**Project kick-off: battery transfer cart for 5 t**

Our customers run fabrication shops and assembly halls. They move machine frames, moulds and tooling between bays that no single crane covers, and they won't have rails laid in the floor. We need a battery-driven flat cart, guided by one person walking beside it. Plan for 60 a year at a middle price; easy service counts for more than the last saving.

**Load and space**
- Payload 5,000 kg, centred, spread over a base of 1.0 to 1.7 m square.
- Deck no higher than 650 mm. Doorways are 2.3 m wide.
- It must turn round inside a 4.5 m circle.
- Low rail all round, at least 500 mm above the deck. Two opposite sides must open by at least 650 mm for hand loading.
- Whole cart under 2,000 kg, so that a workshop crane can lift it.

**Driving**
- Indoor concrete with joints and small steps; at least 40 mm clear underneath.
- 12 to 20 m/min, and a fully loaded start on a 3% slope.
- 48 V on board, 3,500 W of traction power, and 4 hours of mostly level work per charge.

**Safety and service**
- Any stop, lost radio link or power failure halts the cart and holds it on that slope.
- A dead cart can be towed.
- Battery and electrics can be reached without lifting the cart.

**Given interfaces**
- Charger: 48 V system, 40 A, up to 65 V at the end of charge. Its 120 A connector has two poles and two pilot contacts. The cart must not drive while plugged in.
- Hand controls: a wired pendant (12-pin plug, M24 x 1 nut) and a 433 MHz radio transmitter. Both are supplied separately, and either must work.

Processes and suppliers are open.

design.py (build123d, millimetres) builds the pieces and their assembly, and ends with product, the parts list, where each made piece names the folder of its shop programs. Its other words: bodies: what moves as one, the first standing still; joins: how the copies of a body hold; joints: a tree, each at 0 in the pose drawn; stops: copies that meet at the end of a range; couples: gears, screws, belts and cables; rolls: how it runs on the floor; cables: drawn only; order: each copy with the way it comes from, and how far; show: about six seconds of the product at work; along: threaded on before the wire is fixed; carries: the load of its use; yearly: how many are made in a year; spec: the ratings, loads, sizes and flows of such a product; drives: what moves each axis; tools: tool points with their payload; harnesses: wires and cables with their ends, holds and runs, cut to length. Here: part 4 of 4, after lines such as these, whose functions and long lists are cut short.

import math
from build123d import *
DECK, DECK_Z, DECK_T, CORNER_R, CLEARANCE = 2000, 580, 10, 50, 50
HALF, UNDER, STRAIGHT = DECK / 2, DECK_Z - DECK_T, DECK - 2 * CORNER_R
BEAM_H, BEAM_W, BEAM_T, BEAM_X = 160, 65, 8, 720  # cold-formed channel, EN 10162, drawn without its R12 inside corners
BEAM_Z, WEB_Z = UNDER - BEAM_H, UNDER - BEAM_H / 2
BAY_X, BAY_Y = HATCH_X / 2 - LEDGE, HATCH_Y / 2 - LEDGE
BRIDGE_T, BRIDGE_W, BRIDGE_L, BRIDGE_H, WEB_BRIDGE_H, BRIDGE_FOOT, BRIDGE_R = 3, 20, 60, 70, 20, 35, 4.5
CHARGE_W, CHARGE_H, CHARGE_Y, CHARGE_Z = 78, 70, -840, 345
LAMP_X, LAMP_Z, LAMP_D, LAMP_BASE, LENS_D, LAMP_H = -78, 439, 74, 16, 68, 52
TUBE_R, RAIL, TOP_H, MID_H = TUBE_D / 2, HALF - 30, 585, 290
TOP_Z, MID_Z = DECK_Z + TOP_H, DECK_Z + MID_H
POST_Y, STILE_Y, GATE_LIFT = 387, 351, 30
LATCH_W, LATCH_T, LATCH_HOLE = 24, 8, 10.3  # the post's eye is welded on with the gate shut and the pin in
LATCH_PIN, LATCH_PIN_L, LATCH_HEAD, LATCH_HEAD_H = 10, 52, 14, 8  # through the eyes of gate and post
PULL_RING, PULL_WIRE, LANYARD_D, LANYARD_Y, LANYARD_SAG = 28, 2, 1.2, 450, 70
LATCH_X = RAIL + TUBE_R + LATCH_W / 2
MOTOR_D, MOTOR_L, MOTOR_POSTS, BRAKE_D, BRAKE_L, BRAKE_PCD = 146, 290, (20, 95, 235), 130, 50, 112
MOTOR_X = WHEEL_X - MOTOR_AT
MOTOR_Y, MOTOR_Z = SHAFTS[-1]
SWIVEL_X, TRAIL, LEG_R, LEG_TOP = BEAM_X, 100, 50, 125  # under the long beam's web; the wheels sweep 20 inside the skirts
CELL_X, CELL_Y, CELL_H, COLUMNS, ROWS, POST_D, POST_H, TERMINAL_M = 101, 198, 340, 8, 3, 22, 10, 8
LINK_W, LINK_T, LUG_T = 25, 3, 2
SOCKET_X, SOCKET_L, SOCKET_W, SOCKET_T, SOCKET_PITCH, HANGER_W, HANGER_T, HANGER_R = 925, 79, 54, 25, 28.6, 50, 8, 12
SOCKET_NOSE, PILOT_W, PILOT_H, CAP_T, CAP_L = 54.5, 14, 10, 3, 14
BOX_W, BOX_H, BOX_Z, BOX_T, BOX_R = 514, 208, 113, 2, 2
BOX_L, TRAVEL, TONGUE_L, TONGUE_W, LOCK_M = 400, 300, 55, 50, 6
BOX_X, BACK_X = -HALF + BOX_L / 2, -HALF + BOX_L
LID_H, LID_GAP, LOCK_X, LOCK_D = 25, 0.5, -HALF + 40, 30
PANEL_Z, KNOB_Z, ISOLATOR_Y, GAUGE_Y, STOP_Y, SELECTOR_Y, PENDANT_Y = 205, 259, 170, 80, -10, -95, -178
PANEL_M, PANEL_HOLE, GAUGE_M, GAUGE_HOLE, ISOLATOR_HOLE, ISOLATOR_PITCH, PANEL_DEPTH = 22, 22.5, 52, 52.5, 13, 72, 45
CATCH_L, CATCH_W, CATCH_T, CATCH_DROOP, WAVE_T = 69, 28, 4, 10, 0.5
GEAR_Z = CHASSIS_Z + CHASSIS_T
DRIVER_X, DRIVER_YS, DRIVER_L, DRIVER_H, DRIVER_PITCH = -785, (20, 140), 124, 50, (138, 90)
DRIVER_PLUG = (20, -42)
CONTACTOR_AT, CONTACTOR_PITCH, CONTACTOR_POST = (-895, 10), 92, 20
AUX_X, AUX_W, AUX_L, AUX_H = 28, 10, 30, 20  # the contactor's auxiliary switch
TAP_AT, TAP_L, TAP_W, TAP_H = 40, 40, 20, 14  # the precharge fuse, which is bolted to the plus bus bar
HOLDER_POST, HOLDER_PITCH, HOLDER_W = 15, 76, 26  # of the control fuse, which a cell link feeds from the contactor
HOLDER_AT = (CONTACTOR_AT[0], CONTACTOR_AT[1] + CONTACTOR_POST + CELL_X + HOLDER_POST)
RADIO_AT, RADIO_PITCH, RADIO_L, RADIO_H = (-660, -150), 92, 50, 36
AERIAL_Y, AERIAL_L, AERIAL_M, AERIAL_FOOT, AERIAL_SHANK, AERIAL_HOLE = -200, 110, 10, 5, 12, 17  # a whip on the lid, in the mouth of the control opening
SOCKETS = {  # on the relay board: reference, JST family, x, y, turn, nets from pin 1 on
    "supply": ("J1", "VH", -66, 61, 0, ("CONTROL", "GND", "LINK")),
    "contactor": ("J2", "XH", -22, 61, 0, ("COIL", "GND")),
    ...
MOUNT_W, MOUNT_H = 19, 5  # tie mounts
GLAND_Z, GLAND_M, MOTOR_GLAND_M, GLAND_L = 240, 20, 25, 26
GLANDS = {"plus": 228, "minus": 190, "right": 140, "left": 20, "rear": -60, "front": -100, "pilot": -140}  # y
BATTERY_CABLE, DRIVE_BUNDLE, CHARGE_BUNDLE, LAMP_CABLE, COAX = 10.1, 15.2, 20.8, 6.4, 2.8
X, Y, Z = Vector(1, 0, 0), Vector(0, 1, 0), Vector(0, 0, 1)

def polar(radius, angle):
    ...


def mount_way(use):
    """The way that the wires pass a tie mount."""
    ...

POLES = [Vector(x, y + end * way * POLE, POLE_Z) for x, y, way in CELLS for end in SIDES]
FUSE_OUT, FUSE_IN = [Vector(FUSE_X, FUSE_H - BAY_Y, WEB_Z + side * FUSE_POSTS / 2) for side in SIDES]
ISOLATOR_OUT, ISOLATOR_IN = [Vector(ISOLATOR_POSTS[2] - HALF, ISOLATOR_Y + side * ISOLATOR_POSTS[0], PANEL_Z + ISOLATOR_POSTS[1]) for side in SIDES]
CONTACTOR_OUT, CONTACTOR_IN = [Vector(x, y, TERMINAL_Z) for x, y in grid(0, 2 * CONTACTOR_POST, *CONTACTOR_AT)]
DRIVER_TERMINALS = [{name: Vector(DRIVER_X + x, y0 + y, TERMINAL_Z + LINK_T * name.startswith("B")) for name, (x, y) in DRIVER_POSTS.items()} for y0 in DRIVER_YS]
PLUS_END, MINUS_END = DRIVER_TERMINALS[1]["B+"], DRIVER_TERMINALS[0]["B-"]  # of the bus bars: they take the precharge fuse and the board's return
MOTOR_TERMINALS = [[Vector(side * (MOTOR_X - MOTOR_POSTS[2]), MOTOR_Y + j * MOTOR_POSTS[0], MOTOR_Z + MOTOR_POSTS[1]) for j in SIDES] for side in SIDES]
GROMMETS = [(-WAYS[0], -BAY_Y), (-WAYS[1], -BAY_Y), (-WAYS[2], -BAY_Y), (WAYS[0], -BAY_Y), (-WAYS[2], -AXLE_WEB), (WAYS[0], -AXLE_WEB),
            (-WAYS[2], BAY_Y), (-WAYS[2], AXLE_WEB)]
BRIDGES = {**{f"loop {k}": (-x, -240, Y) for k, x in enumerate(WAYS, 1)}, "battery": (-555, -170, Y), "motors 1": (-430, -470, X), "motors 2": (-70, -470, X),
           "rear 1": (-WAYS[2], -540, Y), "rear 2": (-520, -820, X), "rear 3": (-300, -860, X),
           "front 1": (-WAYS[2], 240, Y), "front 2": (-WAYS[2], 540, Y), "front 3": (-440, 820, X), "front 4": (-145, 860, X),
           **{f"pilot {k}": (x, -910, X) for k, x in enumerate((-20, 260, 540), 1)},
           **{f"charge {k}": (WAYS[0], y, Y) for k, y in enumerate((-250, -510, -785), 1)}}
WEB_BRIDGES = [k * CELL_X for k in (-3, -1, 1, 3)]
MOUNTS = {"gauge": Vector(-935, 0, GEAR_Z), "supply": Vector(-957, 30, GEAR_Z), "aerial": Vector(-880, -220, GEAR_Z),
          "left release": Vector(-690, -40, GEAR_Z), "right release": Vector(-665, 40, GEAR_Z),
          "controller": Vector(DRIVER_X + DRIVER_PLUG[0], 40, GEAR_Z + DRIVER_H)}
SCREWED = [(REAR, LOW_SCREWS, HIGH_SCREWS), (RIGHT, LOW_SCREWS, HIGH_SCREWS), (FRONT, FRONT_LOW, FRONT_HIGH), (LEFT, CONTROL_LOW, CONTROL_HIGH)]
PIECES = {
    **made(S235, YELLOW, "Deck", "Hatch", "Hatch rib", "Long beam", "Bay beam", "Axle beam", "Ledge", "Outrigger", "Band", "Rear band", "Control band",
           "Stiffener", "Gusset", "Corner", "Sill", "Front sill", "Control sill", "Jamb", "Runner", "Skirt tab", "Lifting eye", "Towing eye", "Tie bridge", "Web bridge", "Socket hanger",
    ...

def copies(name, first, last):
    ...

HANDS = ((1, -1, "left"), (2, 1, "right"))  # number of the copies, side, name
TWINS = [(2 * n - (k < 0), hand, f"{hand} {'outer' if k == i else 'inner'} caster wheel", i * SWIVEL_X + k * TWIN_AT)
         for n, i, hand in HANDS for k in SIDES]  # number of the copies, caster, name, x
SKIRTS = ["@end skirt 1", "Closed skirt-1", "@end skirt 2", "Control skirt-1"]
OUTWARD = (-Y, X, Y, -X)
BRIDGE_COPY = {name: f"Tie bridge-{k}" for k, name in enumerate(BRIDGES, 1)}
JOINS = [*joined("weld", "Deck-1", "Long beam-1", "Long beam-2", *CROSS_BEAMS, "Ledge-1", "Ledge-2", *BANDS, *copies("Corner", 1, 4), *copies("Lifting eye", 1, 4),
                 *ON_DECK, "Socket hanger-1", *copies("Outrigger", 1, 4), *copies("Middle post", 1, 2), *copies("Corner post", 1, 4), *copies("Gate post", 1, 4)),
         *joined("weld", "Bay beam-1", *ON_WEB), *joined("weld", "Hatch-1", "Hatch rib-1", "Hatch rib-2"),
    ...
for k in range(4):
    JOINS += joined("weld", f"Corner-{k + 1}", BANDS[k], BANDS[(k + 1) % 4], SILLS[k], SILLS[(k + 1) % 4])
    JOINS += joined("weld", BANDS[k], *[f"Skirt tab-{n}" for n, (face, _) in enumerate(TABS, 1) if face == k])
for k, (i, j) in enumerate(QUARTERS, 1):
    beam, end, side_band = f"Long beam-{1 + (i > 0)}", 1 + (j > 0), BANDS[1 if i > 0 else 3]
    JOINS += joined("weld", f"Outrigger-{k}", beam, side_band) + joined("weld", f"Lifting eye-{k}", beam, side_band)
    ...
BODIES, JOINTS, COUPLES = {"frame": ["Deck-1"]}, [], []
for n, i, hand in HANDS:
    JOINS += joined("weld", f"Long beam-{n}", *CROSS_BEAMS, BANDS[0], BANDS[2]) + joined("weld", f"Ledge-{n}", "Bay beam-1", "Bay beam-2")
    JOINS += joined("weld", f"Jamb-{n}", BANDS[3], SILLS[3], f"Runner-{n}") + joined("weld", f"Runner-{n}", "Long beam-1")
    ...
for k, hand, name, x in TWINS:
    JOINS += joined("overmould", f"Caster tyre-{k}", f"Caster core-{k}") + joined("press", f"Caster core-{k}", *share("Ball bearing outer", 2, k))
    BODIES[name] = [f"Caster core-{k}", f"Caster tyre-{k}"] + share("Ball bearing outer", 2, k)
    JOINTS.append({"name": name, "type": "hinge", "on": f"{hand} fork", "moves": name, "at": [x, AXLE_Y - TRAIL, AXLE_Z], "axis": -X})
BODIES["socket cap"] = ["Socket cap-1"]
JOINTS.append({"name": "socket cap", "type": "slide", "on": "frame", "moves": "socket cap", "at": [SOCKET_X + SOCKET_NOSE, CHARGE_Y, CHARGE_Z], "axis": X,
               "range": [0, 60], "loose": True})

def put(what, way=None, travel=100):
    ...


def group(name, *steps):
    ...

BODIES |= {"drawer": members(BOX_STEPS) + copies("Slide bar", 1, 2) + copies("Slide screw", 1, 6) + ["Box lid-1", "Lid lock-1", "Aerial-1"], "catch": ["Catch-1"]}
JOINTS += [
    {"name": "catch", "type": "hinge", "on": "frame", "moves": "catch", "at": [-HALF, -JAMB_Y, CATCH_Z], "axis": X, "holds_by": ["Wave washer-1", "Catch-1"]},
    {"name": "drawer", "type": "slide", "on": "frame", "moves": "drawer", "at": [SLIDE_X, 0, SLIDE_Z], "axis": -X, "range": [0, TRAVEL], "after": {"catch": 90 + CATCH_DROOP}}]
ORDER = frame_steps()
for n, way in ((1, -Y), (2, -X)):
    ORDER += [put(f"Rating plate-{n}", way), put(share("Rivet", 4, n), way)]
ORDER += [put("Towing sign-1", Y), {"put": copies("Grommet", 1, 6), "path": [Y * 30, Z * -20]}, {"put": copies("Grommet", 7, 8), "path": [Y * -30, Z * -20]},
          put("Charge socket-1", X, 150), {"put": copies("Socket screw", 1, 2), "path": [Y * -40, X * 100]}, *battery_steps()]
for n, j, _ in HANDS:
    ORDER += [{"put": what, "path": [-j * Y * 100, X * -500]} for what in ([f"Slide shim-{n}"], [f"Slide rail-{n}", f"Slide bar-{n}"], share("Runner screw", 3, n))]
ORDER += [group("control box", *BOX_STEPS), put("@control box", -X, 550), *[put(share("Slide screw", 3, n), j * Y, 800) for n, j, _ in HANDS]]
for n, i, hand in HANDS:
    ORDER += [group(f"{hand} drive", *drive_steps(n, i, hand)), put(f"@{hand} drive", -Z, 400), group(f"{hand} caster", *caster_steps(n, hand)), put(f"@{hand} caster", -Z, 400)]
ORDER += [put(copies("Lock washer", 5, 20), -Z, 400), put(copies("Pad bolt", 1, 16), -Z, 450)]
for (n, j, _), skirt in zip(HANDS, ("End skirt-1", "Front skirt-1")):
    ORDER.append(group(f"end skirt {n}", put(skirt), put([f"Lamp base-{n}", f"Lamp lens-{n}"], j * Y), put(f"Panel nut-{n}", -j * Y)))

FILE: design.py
SCREW_FACES = [k for k, (_, low, high) in enumerate(SCREWED) for _ in low + high]
for k, (skirt, way) in enumerate(zip(SKIRTS, OUTWARD)):
    ORDER += [put(skirt, way), put([f"Skirt screw-{n}" for n, face in enumerate(SCREW_FACES, 1) if face == k], way)]
ORDER += [*[{"put": [copy], "path": [Z * 30, X * -500]} for copy in ("Box lid-1", "Aerial-1", "Lid lock-1")],
          {"put": ["Fuse cover-1"], "path": [Y * 100, Z * 800]}, put("Socket cap-1", X),
          put("Wave washer-1", -X), put("Catch-1", -X), put("Catch screw-1", -X),
          group("hatch", put("Hatch-1"), put(copies("Hatch rib", 1, 2), -Z), put("Eye bolt-1", Z)), put("@hatch", Z, 700)]
ORDER += [{"put": ["Transmitter box-1"], "path": [Z * 30, X * -300]}]
ORDER += [{"put": [f"Latch pin-{n}"], "path": [Y * 60, i * X * 60]} for n, i, _ in HANDS]


# ================================================================ wiring
# 48 V traction, 86 A: 24 cells - 100 A fuse - isolator - contactor - bus bars of both controllers, in 35 mm2; 43 A to each motor in 16 mm2.
# The controllers limit each motor to 65 A. M1 goes to the rear post of both; as they face each other, that reverses one.
# Each controller feeds its own brake, 0.6 A: it lifts it once the motor holds, and drops it after the ramp to rest, or at once on a fault.
# 48 V control, 1 A: from behind the isolator through a 7.5 A fuse to the board's 4 A fuse and the selector, which feeds the gauge and the stop button.
# Behind the stop button hang the 24 V converter and, through two master relays in series, the precharge, the contactor's coil and the controllers' enable.
# Stop circuit, all in series: both brakes' release switches, pendant stop, radio stop, the master relays' coils, second pendant stop, second radio stop.
# The pendant's stop works in both modes; a bridging plug takes its place when it is out. On pendant the selector switches the receiver off and bridges it.
# The master relays hold themselves through both controllers' ready contacts. A stop, a lost radio link, a lifted hand release or a fault drops them.
# Only the start key, held for a second with no travel key, picks them up again, and only through the contactor's break contact: a welded contactor bars it.
# Precharge, 2 A at most: 25 ohm fill the controllers' 4.4 mF through a 3 A fuse on the bus bar in 0.4 s. The contactor closes once they are
# within 3 V of the battery, on 120 A at most, and its make contact enables the controllers.
# 24 V, 0.6 A: through a 1 A fuse to the stop circuit and to pendant or radio, whose keys work the relays and both sounder lamps.
# A spin runs at a quarter of the set speed: 0.083 rad/s, as in a curve, and 9.5 m/min at the front corners.
# Charging, 40 A: the socket lies on the battery, behind the main fuse. The charger's plug bridges its pilot contacts, which cuts off both hand controls.
# Its finishing stage reaches 65 V; the converter bears 160 V and has a suppressor diode.
def end(copy, by, at, out, **words):
    return {"on": copy, "by": by, "at": at, "out": out, **words}


THREADED = {"fitted_in_place": True}  # crimped after the cable has passed its gland or grommets


def lug(copy, at, out, stud=Z):
    return end(copy, f"ring M{TERMINAL_M}", at, out, row=stud)

def socket(use):
    return {"board": "Relay board-1", "ref": SOCKETS[use][0], "keyed": f"sleeve marked {use}"}


def tie(bridge, d, side=0):
    """A tie round a bundle that lies along a bridge of the deck: under it, or beside one of its edges."""
    x, y, along = BRIDGES[bridge]
    off = side * Z.cross(along) * (BRIDGE_W + d) / 2 if side else -Z * (BRIDGE_T + d) / 2
    return {"tie": BRIDGE_COPY[bridge], "at": Vector(x, y, UNDER - BRIDGE_H) + off, "along": along}


def web_ties(side, count):
    """Ties for a battery cable above (side = 1) or below the bridges on the web."""
    z = WEB_Z + side * (BRIDGE_W + BATTERY_CABLE) / 2
    return {f"w{k}": {"tie": f"Web bridge-{k}", "at": [x, WEB_BRIDGE_H - BAY_Y, z], "along": X} for k, x in enumerate(WEB_BRIDGES[:count], 1)}


def rear_ties(side):
    """Ties on the way to the rear end, on the inside (side = 1) or the outside of its bend."""
    return {f"t{k}": tie(name, LAMP_CABLE, way * side) for k, (name, way) in enumerate((("loop 3", -1), ("rear 1", -1), ("rear 2", 1), ("rear 3", 1)))}


def mount(use, d):
    return {"tie": f"Tie mount-{list(MOUNTS).index(use) + 1}", "at": MOUNTS[use] + Z * (MOUNT_H + d / 2), "along": mount_way(use)}


def gland(copy, use):
    return {"by": copy, "at": [BACK_X + GLAND_L / 2, GLANDS[use], GLAND_Z], "along": X}


def lead(name, net, after, first, last, run, holds=None):
    """One battery cable; one that leaves the box wears a braid as far as its gland."""
    runs = [{"via": ["a", *run[:-1]], "cover": "braid"}, [*run[-2:], "b"]] if holds else [["a", *run, "b"]]
    return {"name": name, "after": after, "ends": {"a": first, "b": last}, "holds": holds or {}, "runs": runs,
            "wires": [[net, "a.1", "b.1", f"35 mm2 {COLOURS.get(net, 'red')} flex", 86]]}


COLOURS = {"GND": "black", "FWD": "green", "BACK": "yellow", "LEFT": "blue", "RIGHT": "violet", "SPEED": "white", "REV": "yellow",
           "SAFE": "orange", "FUSED": "brown", "FREE": "blue", "PENDANT": "grey", "RADIO": "pink", "ARMED": "orange", "START": "orange", "POT": "white",
           "READY1": "grey", "READY2": "violet", "COIL": "orange", "REST": "blue", "OPENED": "white", "LEVER2": "pink", "STOP2": "grey", "RETURN1": "brown", "RETURN2": "brown"}


def board_lead(use, device, run, amps, **holds):
    """Wires from a socket of the board to one device in the box."""
    size = "0.75 mm2" if SOCKETS[use][1] == "VH" else "AWG22"
    pins = [(pin, net) for pin, net in enumerate(SOCKETS[use][-1], 1) if net]
    return {"name": use.capitalize(), "after": ON_BENCH, "ends": {"a": socket(use), "b": device}, "holds": holds, "runs": [{"via": ["a", *run, "b"], "cover": "ties"}],
            "wires": [[net, f"a.{pin}", f"b.{k}", f"{size} {COLOURS.get(net.split('_')[-1], 'red')}", amps] for k, (pin, net) in enumerate(pins, 1)]}


def behind_panel(copy, by, y, up=0, **words):
    return end(copy, by, [PANEL_DEPTH - HALF, y, PANEL_Z + up], X, row=Y, **words)


def controller_plug(n):
    return end(f"Controller-{n}", "JST XH 7", [DRIVER_X + DRIVER_PLUG[0], DRIVER_YS[n - 1] + DRIVER_PLUG[1], GEAR_Z + DRIVER_H], Z, row=X)


def drive_harness(n, side, hand, holds, trunk, brake_way, switch_way, lengths):
    """Armature, brake and release switch wires of one drive, in one braid from the box to the motor."""
    last, brake_at = trunk[-1], [side * (MOTOR_X - MOTOR_L - BRAKE_L / 2), MOTOR_Y, MOTOR_Z + BRAKE_D / 2 + 10]
    output = end(f"Controller-{n}", "Mini-Fit 2", [DRIVER_X + DRIVER_L / 2, DRIVER_YS[n - 1], GEAR_Z + DRIVER_H - 12], X, row=Y)
    release = f"{hand} release"
    ends = {"output": output | THREADED, "board": socket(release) | THREADED, "brake": end(f"Brake-{n}", "Superseal 4", brake_at, Z, row=Y)}
    for k in (1, 2):
        ends |= {f"c{k}": lug(f"Controller-{n}", DRIVER_TERMINALS[n - 1][f"M{k}"], X) | THREADED, f"m{k}": lug(f"Motor-{n}", MOTOR_TERMINALS[n - 1][k - 1], -X)}
    return {"name": f"{hand.title()} drive", "after": ON_WHEELS, "ends": ends, "holds": {"g": gland(f"Motor gland-{3 - n}", hand), "s": mount(release, 3.4), **holds},
            "runs": [["c1", lengths[0], "g"], ["c2", lengths[0], "g"], ["output", *brake_way, "g"], ["board", *switch_way, "g"], {"via": ["g", *trunk], "cover": "braid"},
                     [last, lengths[1], "m1"], [last, lengths[2], "m2"], {"via": [last, lengths[3], "brake"], "cover": "sleeve"}],
            "wires": [[f"{hand} M1", "c1.1", "m1.1", "16 mm2 brown flex", 43], [f"{hand} M2", "c2.1", "m2.1", "16 mm2 blue flex", 43],
                      [f"{hand} BRAKE+", "output.1", "brake.1", "0.75 mm2 orange flex", 0.6], [f"{hand} BRAKE-", "output.2", "brake.2", "0.75 mm2 black flex", 0.6],
                      *[[net, f"board.{k}", f"brake.{k + 2}", "0.5 mm2 grey flex", 0.05] for k, net in enumerate(SOCKETS[release][-1], 1)]]}


def lamp_harness(n, side, which, holds, run):
    """The last run has the slack to hold the skirt off and pull the plug."""
    lamp = end(f"Lamp base-{n}", "Superseal 2", [-side * LAMP_X, side * (HALF - 20), LAMP_Z], -side * Y, row=X)
    return {"name": f"{which.title()} lamp", "after": ON_WHEELS, "ends": {"a": socket(f"{which} lamp") | THREADED, "b": lamp},
            "holds": {"g": gland(f"Lamp gland-{n}", which), **holds}, "runs": [["a", *run, "b"]],
            "cables": [{"kind": "2x0.75 cable", "d": LAMP_CABLE, "from": "a", "to": "b", "cores": [["RUN", "1", "1", "brown", 0.13], ["GND", "3", "2", "blue", 0.13]]}]}


def grommet_at(k):
    """The middle of the k-th grommet."""
    x, y = GROMMETS[k - 1]
    return [x, y + math.copysign(BEAM_T / 2, y), WEB_Z]


ON_BENCH, ON_WHEELS = "Terminal bolt-1", "Pad bolt-1"
SOCKET_BACK = Vector(SOCKET_X + SOCKET_NOSE - SOCKET_L, CHARGE_Y, CHARGE_Z)
HARNESSES = [
    lead("Battery to fuse", "PLUS", "Lid lock-1", lug("Cell-1", POLES[0], X), lug("Fuse-1", FUSE_IN, X, Y), [230, [-310, -270, 470]]),  # last, so that all else is wired dead
    lead("Fuse to isolator", "MAIN", ON_WHEELS, lug("Fuse-1", FUSE_OUT, -X, Y), lug("Isolator-1", ISOLATOR_IN, X) | THREADED,
         [210, "t", 615, [-530, 150, 420], "g", 350], {"t": tie("battery", BATTERY_CABLE, 1), "g": gland("Battery gland-1", "plus")}),
    lead("Isolator to contactor", "BAT", ON_BENCH, lug("Isolator-1", ISOLATOR_OUT, X), lug("Terminal bolt-3", CONTACTOR_IN + Z * LINK_T, Y), [150]),
    lead("Contactor to bus", "B+", ON_BENCH, lug("Contactor-1", CONTACTOR_OUT, -Y), lug("Terminal bolt-5", DRIVER_TERMINALS[0]["B+"], -Y), [152]),
    lead("Battery minus", "GND", ON_WHEELS, lug("Cell-24", POLES[-1], -X), lug("Terminal bolt-10", DRIVER_TERMINALS[1]["B-"], Y) | THREADED,
         [270, "w3", 205, "w2", 205, "w1", 310, [-430, -262, 485], "t", 585, [-520, 110, 420], "g", 245],
         {**web_ties(-1, 3), "t": tie("battery", BATTERY_CABLE), "g": gland("Battery gland-2", "minus")}),
    {"name": "Charging", "after": ON_WHEELS,
     "ends": {"plus": lug("Fuse-1", FUSE_OUT, X, Y) | THREADED, "minus": lug("Cell-24", POLES[-1], X) | THREADED,
              "socket": end("Charge socket-1", "lead", SOCKET_BACK, -X, row=Z, pitch=25)},
     "holds": {**web_ties(1, 4), **{f"t{k}": tie(f"charge {k}", CHARGE_BUNDLE) for k in (1, 2, 3)}},
     "runs": [["plus", 128, "w1", 205, "w2", 205, "w3", 205, "w4", 410, [440, -270, 495], [510, -170, 490], "t1"], ["minus", 320, [520, -170, 450], "t1"],
              {"via": ["t1", 270, grommet_at(4), "t2", 285, grommet_at(6), "t3", 430, [700, CHARGE_Y - 30, 380], "socket"], "cover": "braid"}],
     "wires": [["MAIN", "plus.1", "socket.1", "35 mm2 red flex", 40], ["GND", "minus.1", "socket.2", "35 mm2 black flex", 40]]},
    {"name": "Control supply", "after": ON_BENCH,
     "ends": {"board": socket("supply"), "plus": end("Control fuse-1", "spade 6.3", [HOLDER_AT[0] - HOLDER_W / 2, HOLDER_AT[1], GEAR_Z + 20], -X, row=Y),
              "minus": lug("Terminal bolt-6", MINUS_END, -Y),
              "link": end("Precharge fuse-1", "spade 4.8", PLUS_END + Vector(-TAP_W / 2, -TAP_AT, TAP_H / 2), -X, row=Y)},
     "holds": {"t": mount("supply", 5.2)},
     "runs": [["board", 155, "t", 140, "plus"], ["board", 180, [-825, -55, 220], "minus"], ["t", 165, [-895, 90, 150], "link"]],
     "wires": [["CONTROL", "board.1", "plus.1", "1 mm2 red", 1], ["GND", "board.2", "minus.1", "1 mm2 black", 1], ["LINK", "board.3", "link.1", "1 mm2 orange", 2]]},
    board_lead("contactor", end("Contactor-1", "spade 6.3", [CONTACTOR_AT[0] + 23, CONTACTOR_AT[1] - 25, GEAR_Z + 35], Vector(1, -1, 0), row=Z, pitch=12), [70], 0.2),
    board_lead("auxiliary", end("Contactor-1", "JST XH 4", [CONTACTOR_AT[0] + AUX_X, CONTACTOR_AT[1], GEAR_Z + DRIVER_H], Z, row=Y), [185, [-858, -45, 220]], 0.2),
    board_lead("gauge", behind_panel("Gauge-1", "JST XH 2", GAUGE_Y), [115, "t", 130], 0.02, t=mount("gauge", 3.1)),
    board_lead("stop", behind_panel("Stop button-1", "JST VH 2", STOP_Y), [150], 1),
    board_lead("selector", behind_panel("Selector-1", "JST VH 5", SELECTOR_Y, 3), [120], 1),
    board_lead("radio off", behind_panel("Selector-1", "JST XH 4", SELECTOR_Y, -6), [100], 0.05),
    board_lead("pendant", behind_panel("Pendant socket-1", "solder", PENDANT_Y, pitch=1.8), [108], 0.6),
    board_lead("radio", end("Radio receiver-1", "JST XH 11", [*RADIO_AT, GEAR_Z + RADIO_H], Z, row=Y), [115], 0.6),
    board_lead("left controller", controller_plug(1), [95], 0.1),
    board_lead("right controller", controller_plug(2), [140, "t", 70], 0.1, t=mount("controller", 4.9)),
    drive_harness(1, -1, "left", {"t1": tie("loop 2", DRIVE_BUNDLE), "t2": tie("motors 1", DRIVE_BUNDLE, -1)},
                  [540, [-520, -60, 380], "t1", 365, grommet_at(2), "t2"], [150], [95, "s", 195], (160, 305, 310, 425)),
    drive_harness(2, 1, "right", {"t1": tie("loop 1", DRIVE_BUNDLE), **{f"t{k + 1}": tie(f"motors {k}", DRIVE_BUNDLE, 1) for k in (1, 2)}},
                  [660, [-500, 30, 390], "t1", 320, grommet_at(1), "t2", 375, "t3"], [150], [165, "s", 200], (160, 280, 285, 240)),
    lamp_harness(1, -1, "rear", rear_ties(1),
                 [205, "g", 490, [-530, -110, 370], "t0", 310, grommet_at(3), "t1", 365, grommet_at(5), "t2", 235, "t3", 420, [-130, -800, 400]]),
    lamp_harness(2, 1, "front", {f"t{k}": tie(f"front {k}", LAMP_CABLE) for k in (1, 2, 3, 4)},
                 [200, "g", 630, [-540, 0, 420], "t1", 310, grommet_at(7), "t2", 425, grommet_at(8), "t3", 310, "t4", 420, [25, 800, 400]]),
    {"name": "Charge pilot", "after": ON_WHEELS,
     "ends": {"a": socket("charge pilot") | THREADED, "b": end("Charge socket-1", "lead", SOCKET_BACK - Y * (SOCKET_T + PILOT_H) / 2, -X, row=Z, pitch=6)},
     "holds": {"g": gland("Lamp gland-3", "pilot"), **rear_ties(-1), **{f"p{k}": tie(f"pilot {k}", LAMP_CABLE) for k in (1, 2, 3)}},
     "runs": [["a", 190, "g", 470, [-550, -140, 350], "t0", 310, grommet_at(3), "t1", 405, grommet_at(5), "t2", 235, "t3", 290, "p1", 285, "p2", 285, "p3",
               420, [740, -890, 390], "b"]],
     "cables": [{"kind": "2x0.75 cable", "d": LAMP_CABLE, "from": "a", "to": "b", "cores": [["FEED", "1", "1", "brown", 0.02], ["CHARGE", "2", "2", "blue", 0.02]]}]},
    {"name": "Aerial", "after": ON_BENCH,
     "ends": {"a": end("Radio receiver-1", "SMA", [RADIO_AT[0], RADIO_AT[1] - 30, GEAR_Z + RADIO_H], Z),
              "b": end("Aerial socket-1", "SMA", [LOCK_X, AERIAL_Y, BOX_Z + BOX_H - AERIAL_SHANK], -Z)},
     "holds": {"t": mount("aerial", COAX)}, "runs": [["a", 290, [-720, -225, 195], "t", 225, [-945, -225, 200], "b"]],
     "cables": [{"kind": "RG174 coax", "d": COAX, "from": "a", "to": "b"}]},
]


def lanyard(side, hand):
    """Wire rope from a crimped loop round the side rail to the ring of the gate pin."""
    loop = [["frame", Vector(side * (RAIL + x), LANYARD_Y - k, MID_Z + z), Vector(side * z, 0, -x).normalized()]
            for k, (x, z) in enumerate(polar(TUBE_R + LANYARD_D, 360 - 60 * k) for k in range(7))]
    ring_y = POST_Y + (LATCH_T + LATCH_HEAD_H + PULL_RING - PULL_WIRE) / 2
    return {"d": LANYARD_D, "finish": "stainless steel",
            "through": [*loop, ["frame", [side * LATCH_X, (LANYARD_Y + ring_y) / 2, MID_Z - LANYARD_SAG], -Y],
                        [f"{hand} latch", [side * LATCH_X, ring_y, MID_Z - (PULL_RING + PULL_WIRE) / 2], Z]]}


# ================================================================ at work
RUN = 1000
SHOW = [{"light": True, "seconds": 0.2}, {"move": {"roll": RUN}, "seconds": 2.4},
        {"move": {"roll": RUN - 5 * TRAIL, "left swivel": 180, "right swivel": 180}, "seconds": 1.4},
        {"light": False, "seconds": 0.2}, {"move": {"left latch": 60, "right latch": 60, "catch": 90 + CATCH_DROOP}, "seconds": 0.6},
        {"move": {"left gate": 110, "right gate": 110, "drawer": TRAVEL}, "seconds": 1.4}]

product = {
    "name": "Trackless battery transfer cart, 5 t",
    "yearly": 60,
    "pieces": PIECES,
    "bodies": BODIES,
    "joins": JOINS,
    "joints": JOINTS,
    "couples": COUPLES,
    "stops": [{"joint": "drawer", "at": end, "between": ["Slide bar-1", "Slide rail-1"]} for end in (0, TRAVEL)]
    + [{"joint": f"{hand} gate", "at": 0, "between": [f"Gate hoop-{n}", f"Gate stop-{n}"]} for n, _, hand in HANDS],
    # 11.1 N m at the motor, 94:1 and 85%; 1500 rpm give 15 m/min. Starting fully loaded on a 3% slope asks 420 N m of each wheel,
    # and swinging the casters round from rest, to turn on the spot, 770 N m at friction 0.7.
    "drives": [{"joint": f"{hand} wheel", "by": [f"Motor-{n}", f"Armature-{n}"], "rated": 890, "peak": 1350, "speed": 96, "brake": True} for n, _, hand in HANDS],
    "rolls": {"along": Y, "wheels": [[f"{hand} wheel", f"Tyre-{n}"] for n, _, hand in HANDS] + [[name, f"Caster tyre-{k}"] for k, _, name, _ in TWINS]},
    "tools": [{"on": "Deck-1", "at": [0, 0, DECK_Z], "payload_kg": 5000}],
    "carries": [{"on": ["Deck-1"], "newtons": 49000}],
    "order": ORDER,
    "cables": [lanyard(i, hand) for _, i, hand in HANDS],
    "harnesses": HARNESSES,
    "show": SHOW,
    # The watts are the motors' rating. Running level with 5 t draws about 900 W, so the usable 9.6 kWh last the hours with starts and turns.
    "spec": {"size": [None, None, TOP_Z + TUBE_R], "grams": 1650000, "volts": 48, "watts": 3500, "run_hours": 4},
}
